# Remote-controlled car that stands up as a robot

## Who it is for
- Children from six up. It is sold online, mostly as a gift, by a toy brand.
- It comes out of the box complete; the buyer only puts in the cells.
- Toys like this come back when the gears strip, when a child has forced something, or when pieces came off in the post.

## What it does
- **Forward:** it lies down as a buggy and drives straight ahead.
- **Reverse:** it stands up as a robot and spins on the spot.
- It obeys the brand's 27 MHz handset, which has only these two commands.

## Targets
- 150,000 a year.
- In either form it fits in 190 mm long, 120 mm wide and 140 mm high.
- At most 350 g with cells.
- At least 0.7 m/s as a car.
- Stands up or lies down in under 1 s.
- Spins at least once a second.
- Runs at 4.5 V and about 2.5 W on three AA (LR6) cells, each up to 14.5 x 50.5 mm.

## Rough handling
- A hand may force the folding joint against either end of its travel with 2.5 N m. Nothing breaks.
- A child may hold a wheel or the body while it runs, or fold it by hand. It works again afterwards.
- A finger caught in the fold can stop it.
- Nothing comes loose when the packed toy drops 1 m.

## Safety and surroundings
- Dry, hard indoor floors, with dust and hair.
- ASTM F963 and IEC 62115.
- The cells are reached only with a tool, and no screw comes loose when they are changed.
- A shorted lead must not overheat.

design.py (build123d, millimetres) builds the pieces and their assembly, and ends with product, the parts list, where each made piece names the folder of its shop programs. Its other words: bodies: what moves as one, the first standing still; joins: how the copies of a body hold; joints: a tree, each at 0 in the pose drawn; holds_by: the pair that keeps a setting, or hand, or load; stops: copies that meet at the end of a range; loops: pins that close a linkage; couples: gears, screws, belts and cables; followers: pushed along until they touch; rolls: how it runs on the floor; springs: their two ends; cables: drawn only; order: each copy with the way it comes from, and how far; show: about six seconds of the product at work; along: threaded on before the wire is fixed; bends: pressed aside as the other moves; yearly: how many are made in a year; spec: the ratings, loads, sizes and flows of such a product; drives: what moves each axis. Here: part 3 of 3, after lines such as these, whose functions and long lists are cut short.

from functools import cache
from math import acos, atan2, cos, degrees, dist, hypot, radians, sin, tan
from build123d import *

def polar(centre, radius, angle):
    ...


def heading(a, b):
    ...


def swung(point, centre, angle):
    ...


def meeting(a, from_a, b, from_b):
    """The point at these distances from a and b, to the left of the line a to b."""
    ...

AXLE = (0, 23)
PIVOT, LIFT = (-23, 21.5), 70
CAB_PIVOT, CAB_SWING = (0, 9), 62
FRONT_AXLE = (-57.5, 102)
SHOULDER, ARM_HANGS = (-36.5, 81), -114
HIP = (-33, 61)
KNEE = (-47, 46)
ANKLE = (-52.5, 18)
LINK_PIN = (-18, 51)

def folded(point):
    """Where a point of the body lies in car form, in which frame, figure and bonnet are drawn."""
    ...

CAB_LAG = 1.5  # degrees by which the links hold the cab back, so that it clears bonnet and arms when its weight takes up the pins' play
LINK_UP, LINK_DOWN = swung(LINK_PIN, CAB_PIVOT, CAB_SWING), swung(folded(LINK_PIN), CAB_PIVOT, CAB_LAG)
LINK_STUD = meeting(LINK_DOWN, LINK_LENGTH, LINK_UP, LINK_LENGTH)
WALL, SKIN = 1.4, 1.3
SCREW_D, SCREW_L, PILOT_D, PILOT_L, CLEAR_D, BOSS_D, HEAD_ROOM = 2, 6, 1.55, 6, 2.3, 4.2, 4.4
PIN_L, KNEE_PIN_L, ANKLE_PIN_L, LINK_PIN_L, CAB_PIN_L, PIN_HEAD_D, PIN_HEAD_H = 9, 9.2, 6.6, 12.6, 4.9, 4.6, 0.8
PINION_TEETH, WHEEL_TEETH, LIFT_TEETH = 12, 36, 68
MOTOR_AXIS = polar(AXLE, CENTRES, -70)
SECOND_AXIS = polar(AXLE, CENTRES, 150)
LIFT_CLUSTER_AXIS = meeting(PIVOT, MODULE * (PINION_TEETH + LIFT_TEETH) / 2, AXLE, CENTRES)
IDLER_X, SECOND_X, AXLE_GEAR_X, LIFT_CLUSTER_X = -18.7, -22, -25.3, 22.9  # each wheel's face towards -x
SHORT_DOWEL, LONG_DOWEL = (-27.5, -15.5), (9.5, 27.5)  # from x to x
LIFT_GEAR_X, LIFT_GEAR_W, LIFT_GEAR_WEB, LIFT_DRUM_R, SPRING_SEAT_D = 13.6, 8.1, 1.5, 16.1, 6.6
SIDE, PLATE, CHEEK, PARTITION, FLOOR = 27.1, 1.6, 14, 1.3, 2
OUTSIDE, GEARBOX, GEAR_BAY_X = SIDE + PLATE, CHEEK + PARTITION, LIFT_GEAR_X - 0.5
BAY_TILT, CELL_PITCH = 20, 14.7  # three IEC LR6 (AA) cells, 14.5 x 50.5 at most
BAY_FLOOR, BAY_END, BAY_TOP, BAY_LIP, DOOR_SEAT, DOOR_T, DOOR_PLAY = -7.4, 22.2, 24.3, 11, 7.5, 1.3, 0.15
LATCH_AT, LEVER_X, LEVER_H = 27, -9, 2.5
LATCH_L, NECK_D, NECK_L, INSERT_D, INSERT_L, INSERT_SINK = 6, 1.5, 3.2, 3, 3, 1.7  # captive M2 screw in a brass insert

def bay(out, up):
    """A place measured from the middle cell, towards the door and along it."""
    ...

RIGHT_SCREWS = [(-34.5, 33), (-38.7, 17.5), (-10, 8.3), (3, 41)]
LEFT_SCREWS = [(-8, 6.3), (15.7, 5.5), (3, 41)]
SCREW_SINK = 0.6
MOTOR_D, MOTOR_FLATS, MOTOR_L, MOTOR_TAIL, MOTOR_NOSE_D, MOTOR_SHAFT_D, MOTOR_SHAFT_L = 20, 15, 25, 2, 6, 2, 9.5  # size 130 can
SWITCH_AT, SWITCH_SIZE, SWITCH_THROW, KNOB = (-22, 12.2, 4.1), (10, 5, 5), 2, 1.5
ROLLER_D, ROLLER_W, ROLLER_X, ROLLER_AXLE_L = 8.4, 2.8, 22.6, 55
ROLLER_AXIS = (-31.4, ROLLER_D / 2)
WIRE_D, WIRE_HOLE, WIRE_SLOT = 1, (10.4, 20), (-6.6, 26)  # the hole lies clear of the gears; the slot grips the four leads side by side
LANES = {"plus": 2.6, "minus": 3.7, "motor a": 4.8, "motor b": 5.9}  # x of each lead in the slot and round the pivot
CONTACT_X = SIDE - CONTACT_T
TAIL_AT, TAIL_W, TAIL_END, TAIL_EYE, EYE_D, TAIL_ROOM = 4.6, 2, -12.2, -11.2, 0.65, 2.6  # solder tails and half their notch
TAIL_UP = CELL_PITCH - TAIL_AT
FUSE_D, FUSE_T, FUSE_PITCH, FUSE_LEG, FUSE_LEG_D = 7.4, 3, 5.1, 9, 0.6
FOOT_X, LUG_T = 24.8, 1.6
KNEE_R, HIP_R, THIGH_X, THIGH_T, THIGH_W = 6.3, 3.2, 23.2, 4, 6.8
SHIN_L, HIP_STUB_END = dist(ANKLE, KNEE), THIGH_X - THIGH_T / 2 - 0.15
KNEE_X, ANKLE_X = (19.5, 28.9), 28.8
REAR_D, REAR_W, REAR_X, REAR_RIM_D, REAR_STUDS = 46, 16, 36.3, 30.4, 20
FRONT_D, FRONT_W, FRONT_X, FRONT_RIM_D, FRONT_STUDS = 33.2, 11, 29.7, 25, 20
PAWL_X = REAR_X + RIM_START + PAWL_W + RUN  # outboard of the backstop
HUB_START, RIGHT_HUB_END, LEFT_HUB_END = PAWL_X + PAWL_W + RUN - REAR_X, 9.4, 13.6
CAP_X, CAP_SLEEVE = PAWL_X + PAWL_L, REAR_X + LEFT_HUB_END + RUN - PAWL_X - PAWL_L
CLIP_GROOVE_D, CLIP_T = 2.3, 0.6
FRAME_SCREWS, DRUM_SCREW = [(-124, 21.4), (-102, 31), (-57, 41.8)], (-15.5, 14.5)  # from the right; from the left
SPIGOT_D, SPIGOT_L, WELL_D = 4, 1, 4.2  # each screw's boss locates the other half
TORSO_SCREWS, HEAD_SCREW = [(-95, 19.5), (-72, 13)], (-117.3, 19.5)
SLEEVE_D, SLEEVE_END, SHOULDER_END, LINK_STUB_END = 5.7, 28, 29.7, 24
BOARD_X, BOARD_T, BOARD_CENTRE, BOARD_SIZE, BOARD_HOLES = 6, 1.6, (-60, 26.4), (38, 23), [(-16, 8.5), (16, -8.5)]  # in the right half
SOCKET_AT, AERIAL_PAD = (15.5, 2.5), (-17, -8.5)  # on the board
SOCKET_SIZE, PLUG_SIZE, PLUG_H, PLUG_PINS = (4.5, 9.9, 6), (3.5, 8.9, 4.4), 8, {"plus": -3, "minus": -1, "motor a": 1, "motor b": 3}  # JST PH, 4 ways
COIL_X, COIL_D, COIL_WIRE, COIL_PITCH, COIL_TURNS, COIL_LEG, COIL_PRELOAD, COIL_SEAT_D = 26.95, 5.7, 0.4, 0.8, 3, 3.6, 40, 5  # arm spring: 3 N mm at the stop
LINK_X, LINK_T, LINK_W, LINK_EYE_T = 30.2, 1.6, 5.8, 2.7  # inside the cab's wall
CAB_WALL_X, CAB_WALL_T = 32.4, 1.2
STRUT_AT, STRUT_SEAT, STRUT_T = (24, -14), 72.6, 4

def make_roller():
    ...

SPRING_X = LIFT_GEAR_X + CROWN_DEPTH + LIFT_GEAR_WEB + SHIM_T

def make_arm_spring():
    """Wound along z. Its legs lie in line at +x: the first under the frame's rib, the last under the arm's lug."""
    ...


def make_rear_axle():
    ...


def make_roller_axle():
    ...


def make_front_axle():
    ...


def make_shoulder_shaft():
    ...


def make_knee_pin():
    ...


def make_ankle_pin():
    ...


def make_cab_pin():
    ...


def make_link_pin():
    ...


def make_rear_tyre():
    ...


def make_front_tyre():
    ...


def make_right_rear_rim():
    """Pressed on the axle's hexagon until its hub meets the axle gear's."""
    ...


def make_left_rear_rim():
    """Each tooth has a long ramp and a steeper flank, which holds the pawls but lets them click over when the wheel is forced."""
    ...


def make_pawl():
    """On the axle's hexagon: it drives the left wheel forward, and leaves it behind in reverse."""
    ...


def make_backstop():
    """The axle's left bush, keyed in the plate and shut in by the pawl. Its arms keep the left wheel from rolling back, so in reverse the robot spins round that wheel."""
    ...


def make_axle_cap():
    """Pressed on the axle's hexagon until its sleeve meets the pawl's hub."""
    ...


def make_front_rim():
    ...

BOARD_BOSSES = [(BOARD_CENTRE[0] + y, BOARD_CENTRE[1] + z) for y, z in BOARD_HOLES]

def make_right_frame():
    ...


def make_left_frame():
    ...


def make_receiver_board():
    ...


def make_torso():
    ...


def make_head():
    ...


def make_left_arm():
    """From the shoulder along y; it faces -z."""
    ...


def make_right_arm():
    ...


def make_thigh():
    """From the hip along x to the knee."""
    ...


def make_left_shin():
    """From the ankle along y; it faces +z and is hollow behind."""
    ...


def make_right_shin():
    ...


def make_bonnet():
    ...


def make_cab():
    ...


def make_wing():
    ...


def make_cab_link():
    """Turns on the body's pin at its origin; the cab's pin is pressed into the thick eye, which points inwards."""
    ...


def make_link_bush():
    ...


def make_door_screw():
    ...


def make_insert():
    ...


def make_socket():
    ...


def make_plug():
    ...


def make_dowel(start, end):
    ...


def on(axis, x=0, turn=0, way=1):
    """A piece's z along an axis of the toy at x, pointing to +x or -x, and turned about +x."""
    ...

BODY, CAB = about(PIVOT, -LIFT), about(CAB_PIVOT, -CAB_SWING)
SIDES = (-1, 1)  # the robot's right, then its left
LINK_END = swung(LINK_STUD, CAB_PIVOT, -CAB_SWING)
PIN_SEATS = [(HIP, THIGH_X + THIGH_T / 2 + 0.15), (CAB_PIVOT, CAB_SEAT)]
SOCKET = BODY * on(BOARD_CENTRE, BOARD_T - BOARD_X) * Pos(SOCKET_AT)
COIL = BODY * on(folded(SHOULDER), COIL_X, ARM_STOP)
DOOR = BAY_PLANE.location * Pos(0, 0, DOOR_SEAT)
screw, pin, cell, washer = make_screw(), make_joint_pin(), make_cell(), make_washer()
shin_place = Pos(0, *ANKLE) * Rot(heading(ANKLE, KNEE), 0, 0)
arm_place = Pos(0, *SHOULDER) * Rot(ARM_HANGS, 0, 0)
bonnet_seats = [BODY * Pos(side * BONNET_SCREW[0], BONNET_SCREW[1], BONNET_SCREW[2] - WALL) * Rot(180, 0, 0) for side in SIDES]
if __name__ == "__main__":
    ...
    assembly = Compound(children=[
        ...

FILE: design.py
        on(LIFT_CLUSTER_AXIS, LONG_DOWEL[0]) * make_dowel(*LONG_DOWEL),  # Long dowel-1
        *[on(ROLLER_AXIS, side * ROLLER_X, 0, side) * make_roller() for side in SIDES],  # Roller
        on(ROLLER_AXIS) * make_roller_axle(),  # Roller axle-1
        on(AXLE, SIDE) * make_backstop(),  # Backstop-1
        on(AXLE) * make_rear_axle(),  # Rear axle-1
        on(AXLE, -REAR_X, 0, -1) * make_right_rear_rim(),  # Right rear rim-1
        on(AXLE, REAR_X) * make_left_rear_rim(),  # Left rear rim-1
        *[on(AXLE, side * REAR_X, 0, side) * make_rear_tyre() for side in SIDES],  # Rear tyre
        on(AXLE, PAWL_X) * make_pawl(),  # Pawl-1
        on(AXLE, CAP_X) * make_axle_cap(),  # Axle cap-1
        BODY * make_right_frame(),  # Right frame-1
        BODY * make_left_frame(),  # Left frame-1
        BODY * on(BOARD_CENTRE, -BOARD_X) * make_receiver_board(),  # Receiver board-1
        SOCKET * make_socket(),  # Socket-1
        SOCKET * make_plug(),  # Plug-1
        BODY * make_torso(),  # Torso-1
        BODY * make_head(),  # Head-1
        BODY * make_bonnet(),  # Bonnet-1
        on(FRONT_AXLE) * make_front_axle(),  # Front axle-1
        *[on(FRONT_AXLE, side * FRONT_X, 0, side) * make_front_rim() for side in SIDES],  # Front rim
        *[on(FRONT_AXLE, side * FRONT_X, 0, side) * make_front_tyre() for side in SIDES],  # Front tyre
        on(SHOULDER, 0, ARM_HANGS) * make_shoulder_shaft(),  # Shoulder shaft-1
        COIL * make_arm_spring(),  # Arm spring-1
        arm_place * make_right_arm(),  # Right arm-1
        arm_place * make_left_arm(),  # Left arm-1
        *[on(HIP, side * THIGH_X, heading(HIP, KNEE)) * make_thigh() for side in SIDES],  # Thigh
        shin_place * make_right_shin(),  # Right shin-1
        shin_place * make_left_shin(),  # Left shin-1
        CAB * make_cab(),  # Cab-1
        CAB * make_wing(),  # Wing-1
        *[on(LINK_PIN, side * (LINK_X + LINK_T), heading(LINK_PIN, LINK_END), -side) * make_cab_link() for side in SIDES],  # Cab link
        *[on(LINK_END, side * (LINK_X + LINK_T - LINK_EYE_T + CAB_PIN_L), 0, side) * make_cab_pin() for side in SIDES],  # Cab pin
        *[on(LINK_PIN, side * LINK_STUB_END, 0, side) * make_link_bush() for side in SIDES],  # Link bush
        *[on(LINK_PIN, side * (LINK_X + LINK_T + 0.1), 0, side) * make_link_pin() for side in SIDES],  # Link pin
        *[on(axis, side * x, 0, side) * pin for axis, x in PIN_SEATS for side in SIDES],  # Joint pin
        *[on(KNEE, side * KNEE_X[1], 0, side) * make_knee_pin() for side in SIDES],  # Knee pin
        *[on(ANKLE, side * ANKLE_X, 0, side) * make_ankle_pin() for side in SIDES],  # Ankle pin
        *[on(at, side * (OUTSIDE - SCREW_SINK), 0, side) * screw for side, row in zip(SIDES, (RIGHT_SCREWS, LEFT_SCREWS)) for at in row],  # Plate screw
        *[BODY * on(at, side * (SPIGOT_L + WALL), 0, side) * screw for side, row in zip(SIDES, (FRAME_SCREWS, [DRUM_SCREW])) for at in row],  # Frame screw
        *[BODY * on(at, BOARD_T - BOARD_X) * screw for at in BOARD_BOSSES],  # Board screw
        *[BODY * Pos(0, y, z + WALL) * screw for y, z in (*TORSO_SCREWS, HEAD_SCREW)],  # Figure screw
        *[seat * washer for seat in bonnet_seats],  # Washer
        *[seat * Pos(0, 0, 0.3) * screw for seat in bonnet_seats],  # Bonnet screw
        *[CAB * Pos(side * STRUT_AT[0], STRUT_AT[1], STRUT_SEAT - WALL) * Rot(180, 0, 0) * screw for side in SIDES],  # Wing screw
        DOOR * Pos(0, LATCH_AT, -INSERT_SINK) * make_insert(),  # Door insert-1
        DOOR * Pos(0, LATCH_AT, DOOR_T) * make_door_screw(),  # Door screw-1
        DOOR * Pos(-LEVER_X, LATCH_AT, LEVER_H - SCREW_SINK) * screw,  # Lever screw-1
    ])


def copies(name, *numbers):
    return [f"{name}-{n}" for n in numbers or (1,)]


def made(material, finish, *names, **more):
    return {name: {"folder": name.lower().replace(" ", "_"), "material": material, "finish": finish, **more} for name in names}


def hinge(name, base, moves, axis, x=0, travel=None, **more):
    return {"name": name, "type": "hinge", "on": base, "moves": moves, "at": [x, *axis], "axis": [1, 0, 0], **({"range": travel} if travel else {}), **more}


def put(*names, way=None, travel=40, **more):
    return {"put": [name if name[0] == "@" or name[-1].isdigit() else name + "-1" for name in names], **({"from": list(way), "travel": travel} if way else {}), **more}


def both(name, first=1, travel=40):
    """One copy from the robot's right and the next from its left."""
    return [put(f"{name}-{first + k}", way=(side, 0, 0), travel=travel) for k, side in enumerate(SIDES)]


def under_lip(out, up):
    """Clear of the bay's lower lip, then straight out."""
    return [[0, *polar(polar((0, 0), out, BAY_TILT), up, BAY_TILT + 90)], [30 * v for v in DOOR_OUT]]


def wheel(name, rim, tyre_copy, side):
    return {"group": name, "steps": [put(rim), put(tyre_copy, way=(-side, 0, 0))]}


def sprung(name, strip, coil, way, *more):
    """Spring and fuse are soldered on before the contact meets any plastic."""
    return {"group": name, "steps": [put(strip), put(coil, way=way), *more]}


def coil_tip(way, turns):
    return list((COIL * Pos(COIL_D / 2, way * COIL_LEG, turns * COIL_PITCH)).position)


def wire(colour, chassis, body=()):
    """Points on the chassis, then points on the body in car form."""
    points = [("chassis", Vector(p)) for p in chassis] + [("body", Vector(x, *swung((y, z), PIVOT, -LIFT))) for x, y, z in body]
    ways = [(points[min(k + 1, len(points) - 1)][1] - points[max(k - 1, 0)][1]).normalized() for k in range(len(points))]
    return {"d": WIRE_D, "finish": colour + " rubber", "through": [[name, list(at), list(way)] for (name, at), way in zip(points, ways)]}


def lead(colour, pin, start):
    """From its start through the gripping slot, in a loose loop under the pivot pin, to its pin of the plug. The loop is longest when the robot stands."""
    lane, (y, z), top = LANES[pin], WIRE_SLOT, BOARD_T - BOARD_X + PLUG_H
    plug_y, plug_z = BOARD_CENTRE[0] + SOCKET_AT[0], BOARD_CENTRE[1] + SOCKET_AT[1] + PLUG_PINS[pin]
    chassis = [*start, *((lane, y + step, z) for step in (3, 1, -1, -3)), (lane, *polar(PIVOT, 10.4, 19)), (lane, *polar(PIVOT, 6.6, -15)), (lane, *polar(PIVOT, 5.4, -70))]
    body = [*((lane, *polar(PIVOT, 5.4, angle)) for angle in (-85, -140)), (lane + 0.6, -31.6, 22 + (plug_z - 22) * 0.4), (lane / 2 + 5, plug_y + 8.4, plug_z - 1), (top + 3.7, plug_y + 4, plug_z), (top + 2.6, plug_y + 1, plug_z), (top, plug_y, plug_z)]
    return wire(colour, chassis, body)


BLUE, BLACK, WHITE, SILVER = "#3558c8 paint", "black plastic", "white plastic", "#c4c4c2 plastic"
RIGHT, LEFT, AHEAD, UP = (-1, 0, 0), (1, 0, 0), (0, -1, 0), (0, 0, 1)
BACK, FRONT = ((0, *polar((0, 0), 1, turn - LIFT)) for turn in (90, -90))
CAB_TOP, CAB_UNDER = ((0, *polar((0, 0), 1, turn - CAB_SWING)) for turn in (90, -90))
DOOR_OUT = (0, *polar((0, 0), 1, BAY_TILT))
INSTEP_UP = (0, *polar((0, 0), 1, 116))
STAGE, LIFT_STAGE = WHEEL_TEETH / PINION_TEETH, LIFT_TEETH / PINION_TEETH
FOLD_TURN = LIFT * STAGE * LIFT_STAGE
KNEE_DOWN = meeting(ANKLE, SHIN_L, folded(HIP), dist(HIP, KNEE))
ANKLE_SWING = (heading(ANKLE, KNEE_DOWN) - heading(ANKLE, KNEE)) % 360
HIP_SWING = (heading(folded(HIP), KNEE_DOWN) - heading(HIP, KNEE)) % 360 - LIFT - 360
ARM_SWING = 37.5  # pushed back by hand until it meets the link; the thigh tucks it in by 15
LINK_SWING = heading(LINK_DOWN, LINK_STUD) - CAB_LAG - heading(LINK_PIN, LINK_END) - LIFT
MOTOR = "motor 130, 4.5 V, 12000 rpm, stall 6 mN m at 1.6 A, with knurled shaft end and suppression capacitor"
SWITCH = "miniature slide switch, 1 pole, 2 A at 30 V DC, body 10 x 5 x 5, travel 2"
TAPPING = {"bought": f"TAPPING {SCREW_D}x{SCREW_L}"}
TERMINALS = [(SWITCH_AT[0] + x, SWITCH_AT[1], SWITCH_AT[2] + SWITCH_SIZE[2] + 2.4) for x in (0, 2.5)]
FUSE_OUT = (SIDE - 3, *bay(TAIL_EYE, TAIL_UP - FUSE_PITCH))
BRUSHES = [(MOTOR_L + 2.3 - CHEEK, MOTOR_AXIS[0] + y, MOTOR_AXIS[1] + 6) for y in (-4.5, 4.5)]

product = {
    "name": "RC transforming robot car",
    "yearly": 150000,
    "pieces": {
        **made("ABS", BLACK, "Right plate", "Battery door", "Door lever", "Right frame", "Left frame", "Cab link"),
        **made("ABS", BLACK, "Housing", "Left plate", set=True),
        **made("ABS", BLUE, "Torso", "Head", "Right arm", "Left arm", "Thigh", "Right shin", "Left shin", "Foot cap", "Wing"),
        **made("ABS", BLUE, "Bonnet", "Cab", inside=BLACK),
        **made("ABS", SILVER, "Front rim"),
        **made("PA6", SILVER, "Right rear rim", "Left rear rim"),  # one is pressed on a hexagon, the other is a bearing and a ratchet
        **made("acetal (POM)", SILVER, "Axle cap"),
        **made("TPE", "black rubber", "Rear tyre", "Front tyre"),
        **made("acetal (POM)", WHITE, "Motor pinion", "Second cluster", "Axle pinion", "Lift gear", "Link bush"),
        **made("PA6", WHITE, "Idler cluster", "Axle gear", "Lift cluster"),
        **made("PA6", BLACK, "Clutch ring"),
        **made("acetal (POM)", BLACK, "Roller"),
        **made("acetal (POM)", WHITE, "Pawl", "Backstop", flexible=True),
        **made("cold-heading steel C10C", "nickel", "Rear axle", "Front axle", "Shoulder shaft", "Pivot pin", "Joint pin", "Knee pin", "Ankle pin", "Cab pin"),
        **made("cold-heading steel C10C", "blackened steel", "Link pin", "Roller axle"),
        **made("steel DC01", "nickel", "End contact", "Bridge contact"),
        **made("spring steel", "steel", "Clutch spring"),
        **made("spring steel", "steel", "Arm spring", flexible=True),
        **made("spring steel", "nickel", "Cell spring"),
        **made("FR4", "green plastic", "Receiver board"),
        "Motor": {"bought": MOTOR, "material": "steel", "finish": "zinc steel", "grams": 17},
        "Motor shaft": {"bought": MOTOR, "material": "steel", "finish": "steel", "grams": 0.8},
        "Switch": {"bought": SWITCH, "material": "steel", "finish": "nickel", "grams": 0.6},
        "Switch knob": {"bought": SWITCH, "material": "acetal (POM)", "finish": BLACK, "grams": 0.02},
        "Fuse": {"bought": "resettable PTC fuse, 0.65 A hold, 1.3 A trip, 30 V, radial disc 7.4 x 3", "material": "PA6", "finish": "#d8b030 plastic", "grams": 0.2},
        "Socket": {"bought": "JST B4B-PH-K header, 4 ways, 2 A", "material": "PA6", "finish": WHITE, "grams": 0.2},
        "Plug": {"bought": "JST PHR-4 plug with crimp contacts, keyed, 2 A", "material": "PA6", "finish": WHITE, "grams": 0.2},

        "Door screw": {"bought": f"captive pan head screw M2 x {LATCH_L}, cross recess, necked to {NECK_D}", "material": "steel", "finish": "nickel", "grams": 0.2,
                       "threads": [{"male": True, "d": SCREW_D, "pitch": 0.4, "from": [0, 0, -NECK_L], "to": [0, 0, -LATCH_L]}]},
        "Door insert": {"bought": f"INSERT M2x{INSERT_L}"},
        "Cell": {"bought": "CELL AA", "grams": 23}, "Clip": {"bought": f"DIN6799 {CLIP_GROOVE_D}"}, "Washer": {"bought": "ISO7089 M2"},
        "Thrust washer": {"bought": "DIN 988 shim ring 7 x 13 x 0.5", "material": "steel", "finish": "steel", "grams": 0.4},
        "Short dowel": {"bought": "ISO2338 2x12"}, "Long dowel": {"bought": "ISO2338 2x18"},
        **{name + " screw": TAPPING for name in ("Plate", "Frame", "Board", "Figure", "Bonnet", "Wing", "Lever")},
    },
    "bodies": {
        "chassis": ["Housing-1"],
        "rear axle": ["Rear axle-1", "Axle gear-1", "Axle pinion-1", "Right rear rim-1", "Rear tyre-1", "Pawl-1", "Axle cap-1"],
        "left wheel": ["Left rear rim-1", "Rear tyre-2"],
        "rotor": ["Motor shaft-1", "Motor pinion-1"],
        "idler cluster": ["Idler cluster-1"], "second cluster": ["Second cluster-1"], "lift cluster": ["Lift cluster-1"], "lift gear": ["Lift gear-1", "Thrust washer-1"],
        "right roller": ["Roller-1"], "left roller": ["Roller-2"], "door lever": ["Door lever-1"], "switch knob": ["Switch knob-1"],
        "body": ["Right frame-1", "Left frame-1", "Clutch ring-1", "Receiver board-1", "Socket-1", "Plug-1", "Torso-1", "Head-1", "Bonnet-1", "Arm spring-1", *copies("Frame screw", 1, 2, 3, 4), *copies("Figure screw", 1, 2, 3),
                 *(copy for name in ("Board screw", "Bonnet screw", "Washer", "Link bush", "Link pin", "Joint pin") for copy in copies(name, 1, 2))],
        "front wheels": ["Front axle-1", *copies("Front rim", 1, 2), *copies("Front tyre", 1, 2)],
        "arms": ["Shoulder shaft-1", "Right arm-1", "Left arm-1"],
        "right thigh": ["Thigh-1"], "left thigh": ["Thigh-2"],
        "right shin": ["Right shin-1", "Knee pin-1", "Ankle pin-1"], "left shin": ["Left shin-1", "Knee pin-2", "Ankle pin-2"],
        "cab": ["Cab-1", "Wing-1", *copies("Wing screw", 1, 2)],
        "right link": ["Cab link-1", "Cab pin-1"], "left link": ["Cab link-2", "Cab pin-2"],
    },
    "joins": [
        *([copy + "-1", "Rear axle-1", "press"] for copy in ("Axle pinion", "Right rear rim", "Axle cap")),
        *([copy + "-1", "Shoulder shaft-1", "press"] for copy in ("Right arm", "Left arm")),
        *([copy + "-1", "Housing-1", "press"] for copy in ("Short dowel", "Long dowel", "Door insert")),
        ["Motor pinion-1", "Motor shaft-1", "press"],
        ["Fuse-1", "End contact-2", "solder"], ["Socket-1", "Receiver board-1", "solder"], ["Plug-1", "Socket-1", "press"],
        *([f"Cell spring-{n}", copy, "solder"] for n, copy in enumerate(("Bridge contact-2", "Bridge contact-1", "End contact-2"), 1)),
        *(join for n, hand, wall in ((1, "Right", "Housing-1"), (2, "Left", "Left plate-1")) for join in (
            [f"Rear tyre-{n}", f"{hand} rear rim-1", "press"], [f"Front tyre-{n}", f"Front rim-{n}", "press"], [f"Front rim-{n}", "Front axle-1", "press"],
            [f"Joint pin-{n}", f"{hand} frame-1", "press"], [f"Link pin-{n}", f"{hand} frame-1", "press"], [f"Cab pin-{n}", f"Cab link-{n}", "press"],
            [f"Knee pin-{n}", f"{hand} shin-1", "press"], [f"Ankle pin-{n}", f"{hand} shin-1", "press"], [f"Joint pin-{n + 2}", f"{hand} plate-1", "press"],
            [wall, f"End contact-{n}", "stake"], [wall, f"Bridge contact-{n}", "stake"], [f"Foot cap-{n}", f"{hand} plate-1", "glue"])),
    ],
    "joints": [
        hinge("lift", "chassis", "body", PIVOT, travel=[0, LIFT]),
        hinge("drive", "chassis", "rear axle", AXLE),
        hinge("freewheel", "rear axle", "left wheel", AXLE, REAR_X + LEFT_HUB_END - 3),  # the pawl locks it going forward; in reverse the axle turns in the held wheel
        hinge("front wheels", "body", "front wheels", FRONT_AXLE),
        hinge("shoulders", "body", "arms", SHOULDER, travel=[0, ARM_SWING]),
        hinge("cab", "chassis", "cab", CAB_PIVOT, travel=[0, CAB_SWING]),
        *(joint for side, hand in zip(SIDES, ("right", "left")) for joint in (
            hinge(hand + " hip", "body", hand + " thigh", HIP, side * THIGH_X, [HIP_SWING - 1, 0]),
            hinge(hand + " ankle", "chassis", hand + " shin", ANKLE, side * FOOT_X, [0, ANKLE_SWING]),
            hinge(hand + " roller", "chassis", hand + " roller", ROLLER_AXIS, side * (ROLLER_X + ROLLER_W / 2)),
            hinge(hand + " link", "body", hand + " link", LINK_PIN, side * (LINK_X + LINK_T / 2), [LINK_SWING, 0]))),
        hinge("rotor", "chassis", "rotor", MOTOR_AXIS, -CHEEK),
        hinge("idler cluster", "chassis", "idler cluster", AXLE, IDLER_X),
        hinge("second cluster", "chassis", "second cluster", SECOND_AXIS, SECOND_X),
        hinge("lift cluster", "chassis", "lift cluster", LIFT_CLUSTER_AXIS, LIFT_CLUSTER_X),
        hinge("lift gear", "chassis", "lift gear", PIVOT, LIFT_GEAR_X + LIFT_GEAR_W / 2),
        {"name": "door lever", "type": "hinge", "on": "chassis", "moves": "door lever", "at": [LEVER_X, *bay(DOOR_SEAT + 1, LATCH_AT)], "axis": list(DOOR_OUT), "holds_by": ["Lever screw-1", "Door lever-1"]},
        {"name": "switch", "type": "slide", "on": "chassis", "moves": "switch knob", "at": list(SWITCH_AT), "axis": [1, 0, 0], "range": [0, SWITCH_THROW], "holds_by": ["Switch knob-1", "Switch-1"]},
    ],
    "stops": [{"joint": "lift", "at": at, "between": ["Right frame-1", "Housing-1"]} for at in (0, LIFT)] + [{"joint": "shoulders", "at": 0, "between": ["Left arm-1", "Left frame-1"]}],
    "followers": [{"joint": "shoulders", "between": ["Left arm-1", "Thigh-2"], "toward": -1}],
    "loops": [
        *(loop for side, hand in zip(SIDES, ("right", "left")) for loop in (
            {"between": [hand + " thigh", hand + " shin"], "at": [side * THIGH_X, *KNEE], "axis": [1, 0, 0]},
            {"between": [hand + " link", "cab"], "at": [side * (CAB_WALL_X + CAB_WALL_T / 2), *LINK_END], "axis": [1, 0, 0]})),
    ],
    "couples": [
        {"follows": "second cluster", "drive": "drive", "ratio": -STAGE, "between": ["Second cluster-1", "Axle gear-1"]},
        {"follows": "idler cluster", "drive": "second cluster", "ratio": -STAGE, "between": ["Idler cluster-1", "Second cluster-1"]},
        {"follows": "rotor", "drive": "idler cluster", "ratio": -STAGE, "between": ["Motor pinion-1", "Idler cluster-1"]},
        {"follows": "lift cluster", "drive": "drive", "ratio": -1 / STAGE, "between": ["Lift cluster-1", "Axle pinion-1"]},
        {"follows": "lift gear", "drive": "lift cluster", "ratio": -1 / LIFT_STAGE, "between": ["Lift gear-1", "Lift cluster-1"]},
        {"follows": "lift", "drive": "lift gear", "ratio": 1, "between": ["Clutch ring-1", "Lift gear-1"], "friction": True},  # a crown clutch, which clicks over once the body is at a stop
    ],
    # One motor does it all. Forward lowers the body and drives both wheels; reverse raises it and drives the right wheel round the held left one.
    # The crown (mean radius 13.8, 40 degree flanks, 7 N) clicks over at 0.08 N m with no friction and 0.12 with 0.2; lifting the body asks 0.06 at most.
    # Pawl and backstop each hold 0.07 N m (0.05 to 0.11), twice the tyre's grip, and click over beyond that with 22 MPa in their arms.
    "drives": [
        {"joint": "drive", "by": ["Motor-1", "Motor shaft-1"], "rated": 0.03, "peak": 0.11, "speed": 2200},
    ],
    "bends": [["Pawl-1", "Left rear rim-1"], ["Backstop-1", "Left rear rim-1"]],
    "springs": [{"copy": "Clutch spring-1", "from": ["lift gear", [SPRING_X, *PIVOT]], "to": ["chassis", [SIDE, *PIVOT]]},
                {"copy": "Arm spring-1", "from": ["body", coil_tip(-1, 0)], "to": ["arms", coil_tip(1, COIL_TURNS)]}],
    # It rolls forward only. In reverse the backstop holds the left wheel, and the robot spins on the spot round that tyre while it rears up.
    "rolls": {"along": [0, -1, 0], "wheels": [["drive", "Rear tyre-1"], ["drive", "Rear tyre-2"], ["right roller", "Roller-1"], ["left roller", "Roller-2"]], "driven_by": "drive"},
    # Rail 4.5 V, 1.2 A at stall: three AA cells in series, red lead through the slide switch to pin 1 of the plug, black lead from pin 2 to the fuse on the minus contact.
    # The fuse holds the 0.56 A of running, starts and reversals included, and trips at 1.3 A: a chafed lead opens it, and a stalled motor only slowly, as it warms.
    # Reversed cells don't reach their plus contacts; on the board a diode lies across the rail as well.
    # Rail 3 V, 5 mA, from it on the board: the 27 MHz receiver (white aerial wire) and the decoder.
    # Motor: H-bridge of 3 A FETs whose gates follow only the decoder, blue and yellow leads from pins 3 and 4. It stops when the signal does; the switch is the hard cut-off.
    # The harness is soldered while the housing is open at both sides, and plugged in before the left half closes the frame. The black lead's loop lets the left plate lie beside the housing.
    "cables": [
        wire("red", [(-CONTACT_X, *bay(TAIL_EYE, -TAIL_UP)), (-24.2, 12.3, 12.6), TERMINALS[0]]),
        lead("red", "plus", [TERMINALS[1], (-19.6, 11.8, 16), (-18.2, 10.8, 19.1), (-15.5, *WIRE_HOLE), (-13, *WIRE_HOLE), (-9, 10, 20.8), (-5, 8, 24), (0, 4, 27.4), (2.6, 0, 27)]),
        lead("black", "minus", [FUSE_OUT, (22.2, 7.9, 24.8), (18.6, 8.2, 24), (14, 7.6, 25.6), (9, 5.4, 30), (3, 2.4, 35), (-4, 0.6, 37), (-9, 0.8, 36), (-10.4, 1.8, 32.6), (-7, 3, 30), (-1, 3, 30), (2.8, 0.6, 28.6)]),
        lead("blue", "motor a", [BRUSHES[1], (16, 8.2, 18.2), (17.8, 7, 20.4), (16.6, 5.8, 23), (13, 5, 25), (8.2, 3.6, 26.4), (5.2, 0.4, 26.4)]),
        lead("yellow", "motor b", [BRUSHES[0], (16.2, 0, 17.8), (18.6, 2, 19.2), (19, 3.6, 22), (17, 3.2, 24.8), (13, 2, 26.4), (8.6, 1, 26.6), (6.3, -1.2, 26.2)]),
        wire("white", [], [(BOARD_T - BOARD_X, BOARD_CENTRE[0] + AERIAL_PAD[0], BOARD_CENTRE[1] + AERIAL_PAD[1]), (-1.4, -78.4, 18.6), (3, -84, 21.4), (5, -92, 24), (6, -108, 25), (6, -116.4, 25), (6, -120, 28.6), (6, -116.4, 32.4), (6, -104, 36), (7, -86, 41), (7, -64, 42)]),
    ],
    "order": [
        put("Housing"), put("Door insert", way=DOOR_OUT), put("Short dowel", way=RIGHT), put("Long dowel", way=LEFT),
        put("Switch", "Switch knob", way=RIGHT),
        sprung("right bridge", "Bridge contact-1", "Cell spring-2", LEFT), put("@right bridge", way=LEFT, travel=70), put("End contact-1", path=[[1.8, 0, 0], *under_lip(0, 1.4)]),
        put("Motor", "Motor shaft", way=LEFT, travel=60), put("Motor pinion", way=RIGHT),
        {"group": "axle", "steps": [put("Rear axle"), put("Axle pinion", way=LEFT)]}, put("@axle", way=LEFT, travel=90),
        put("Idler cluster", way=RIGHT), put("Second cluster", way=RIGHT), put("Axle gear", way=RIGHT),
        put("Roller axle", way=LEFT, travel=70), put("Roller-1", way=RIGHT),
        {"group": "right side", "steps": [put("Right plate"), put("Foot cap-1", way=INSTEP_UP)]},
        put("@right side", way=RIGHT), put(*copies("Plate screw", 1, 2, 3, 4), way=RIGHT),
        {"group": "board", "steps": [put("Receiver board"), put("Socket", way=LEFT)]},
        {"group": "right half", "steps": [put("Right frame"), put("@board", way=LEFT), put(*copies("Board screw", 1, 2), way=LEFT)]},
        put("@right half", way=LEFT, travel=90), put("Pivot pin", way=RIGHT, travel=70), put("Plug", way=LEFT),
        put("Left frame", way=LEFT, travel=60), put(*copies("Frame screw", 1, 2, 3), way=RIGHT), put("Frame screw-4", way=LEFT),
        put("Clutch ring", way=LEFT), put("Lift gear", way=LEFT), put("Lift cluster", way=LEFT), put("Thrust washer", way=LEFT), put("Clutch spring", way=LEFT), put("Roller-2", way=LEFT),
        put("Torso", way=FRONT), put("Head", way=FRONT), put(*copies("Figure screw", 1, 2, 3), way=BACK, travel=50),
        put("Bonnet", way=BACK, travel=50), put(*copies("Washer", 1, 2), way=FRONT), put(*copies("Bonnet screw", 1, 2), way=FRONT),
        sprung("left bridge", "Bridge contact-2", "Cell spring-1", RIGHT), sprung("minus end", "End contact-2", "Cell spring-3", RIGHT, put("Fuse", way=RIGHT)),
        {"group": "left side", "steps": [put("Left plate"), put("@left bridge", way=RIGHT), put("@minus end", way=RIGHT), put("Foot cap-2", way=INSTEP_UP)]},
        put("@left side", way=LEFT), put(*copies("Plate screw", 5, 6, 7), way=LEFT), put("Clip", path=[[0, -5, 0], [20, 0, 0]]),
        put("Cell-1", path=under_lip(2.8, 2)), put("Cell-2", "Cell-3", way=DOOR_OUT), put("Battery door", path=under_lip(0, 1.8)),
        put("Door lever", way=DOOR_OUT), put("Door screw", "Lever screw", way=DOOR_OUT),  # later the cells are changed in car form, under the cab's tail
        put("Right shin", "Left shin", way=AHEAD), *both("Ankle pin"),
        put(*copies("Thigh", 1, 2), way=UP, travel=6), *both("Knee pin"), *both("Joint pin"),
        put("Arm spring", way=LEFT), {"group": "shoulder", "steps": [put("Shoulder shaft"), put("Left arm", way=LEFT)]}, put("@shoulder", way=LEFT, travel=80), put("Right arm", way=RIGHT),
        {"group": "shell", "steps": [put("Cab"), put("Wing", way=CAB_TOP), put(*copies("Wing screw", 1, 2), way=CAB_UNDER),
                                     put("Cab link-1", way=LEFT, travel=10), put("Cab link-2", way=RIGHT, travel=10), *both("Cab pin")]},
        *both("Link bush"), put("@shell", way=CAB_TOP, travel=80), *both("Joint pin", 3), *both("Link pin"),
        wheel("right rear wheel", "Right rear rim", "Rear tyre-1", -1), put("@right rear wheel", way=RIGHT), put("Backstop", way=LEFT), put("Pawl", way=LEFT),
        wheel("left rear wheel", "Left rear rim", "Rear tyre-2", 1), put("@left rear wheel", way=LEFT), put("Axle cap", way=LEFT),
        put("Front axle", way=RIGHT, travel=80),
        wheel("right front wheel", "Front rim-1", "Front tyre-1", -1), put("@right front wheel", way=RIGHT),
        wheel("left front wheel", "Front rim-2", "Front tyre-2", 1), put("@left front wheel", way=LEFT),
    ],
    "show": [
        {"move": {"switch": SWITCH_THROW}, "seconds": 0.4},
        {"move": {"drive": FOLD_TURN / 2}, "seconds": 2.8},
        {"move": {"drive": FOLD_TURN}, "seconds": 2.8},
    ],
    "spec": {
        "size": [None, None, 127], "volts": 4.5, "watts": 2.5,
        "grams": 285,
        "loads": [{"joint": "lift", "newton_metres": 2.5}, {"joint": "drive", "newton_metres": 0.11}],  # a hand forcing the body against its stop; the stalled motor
    },
}
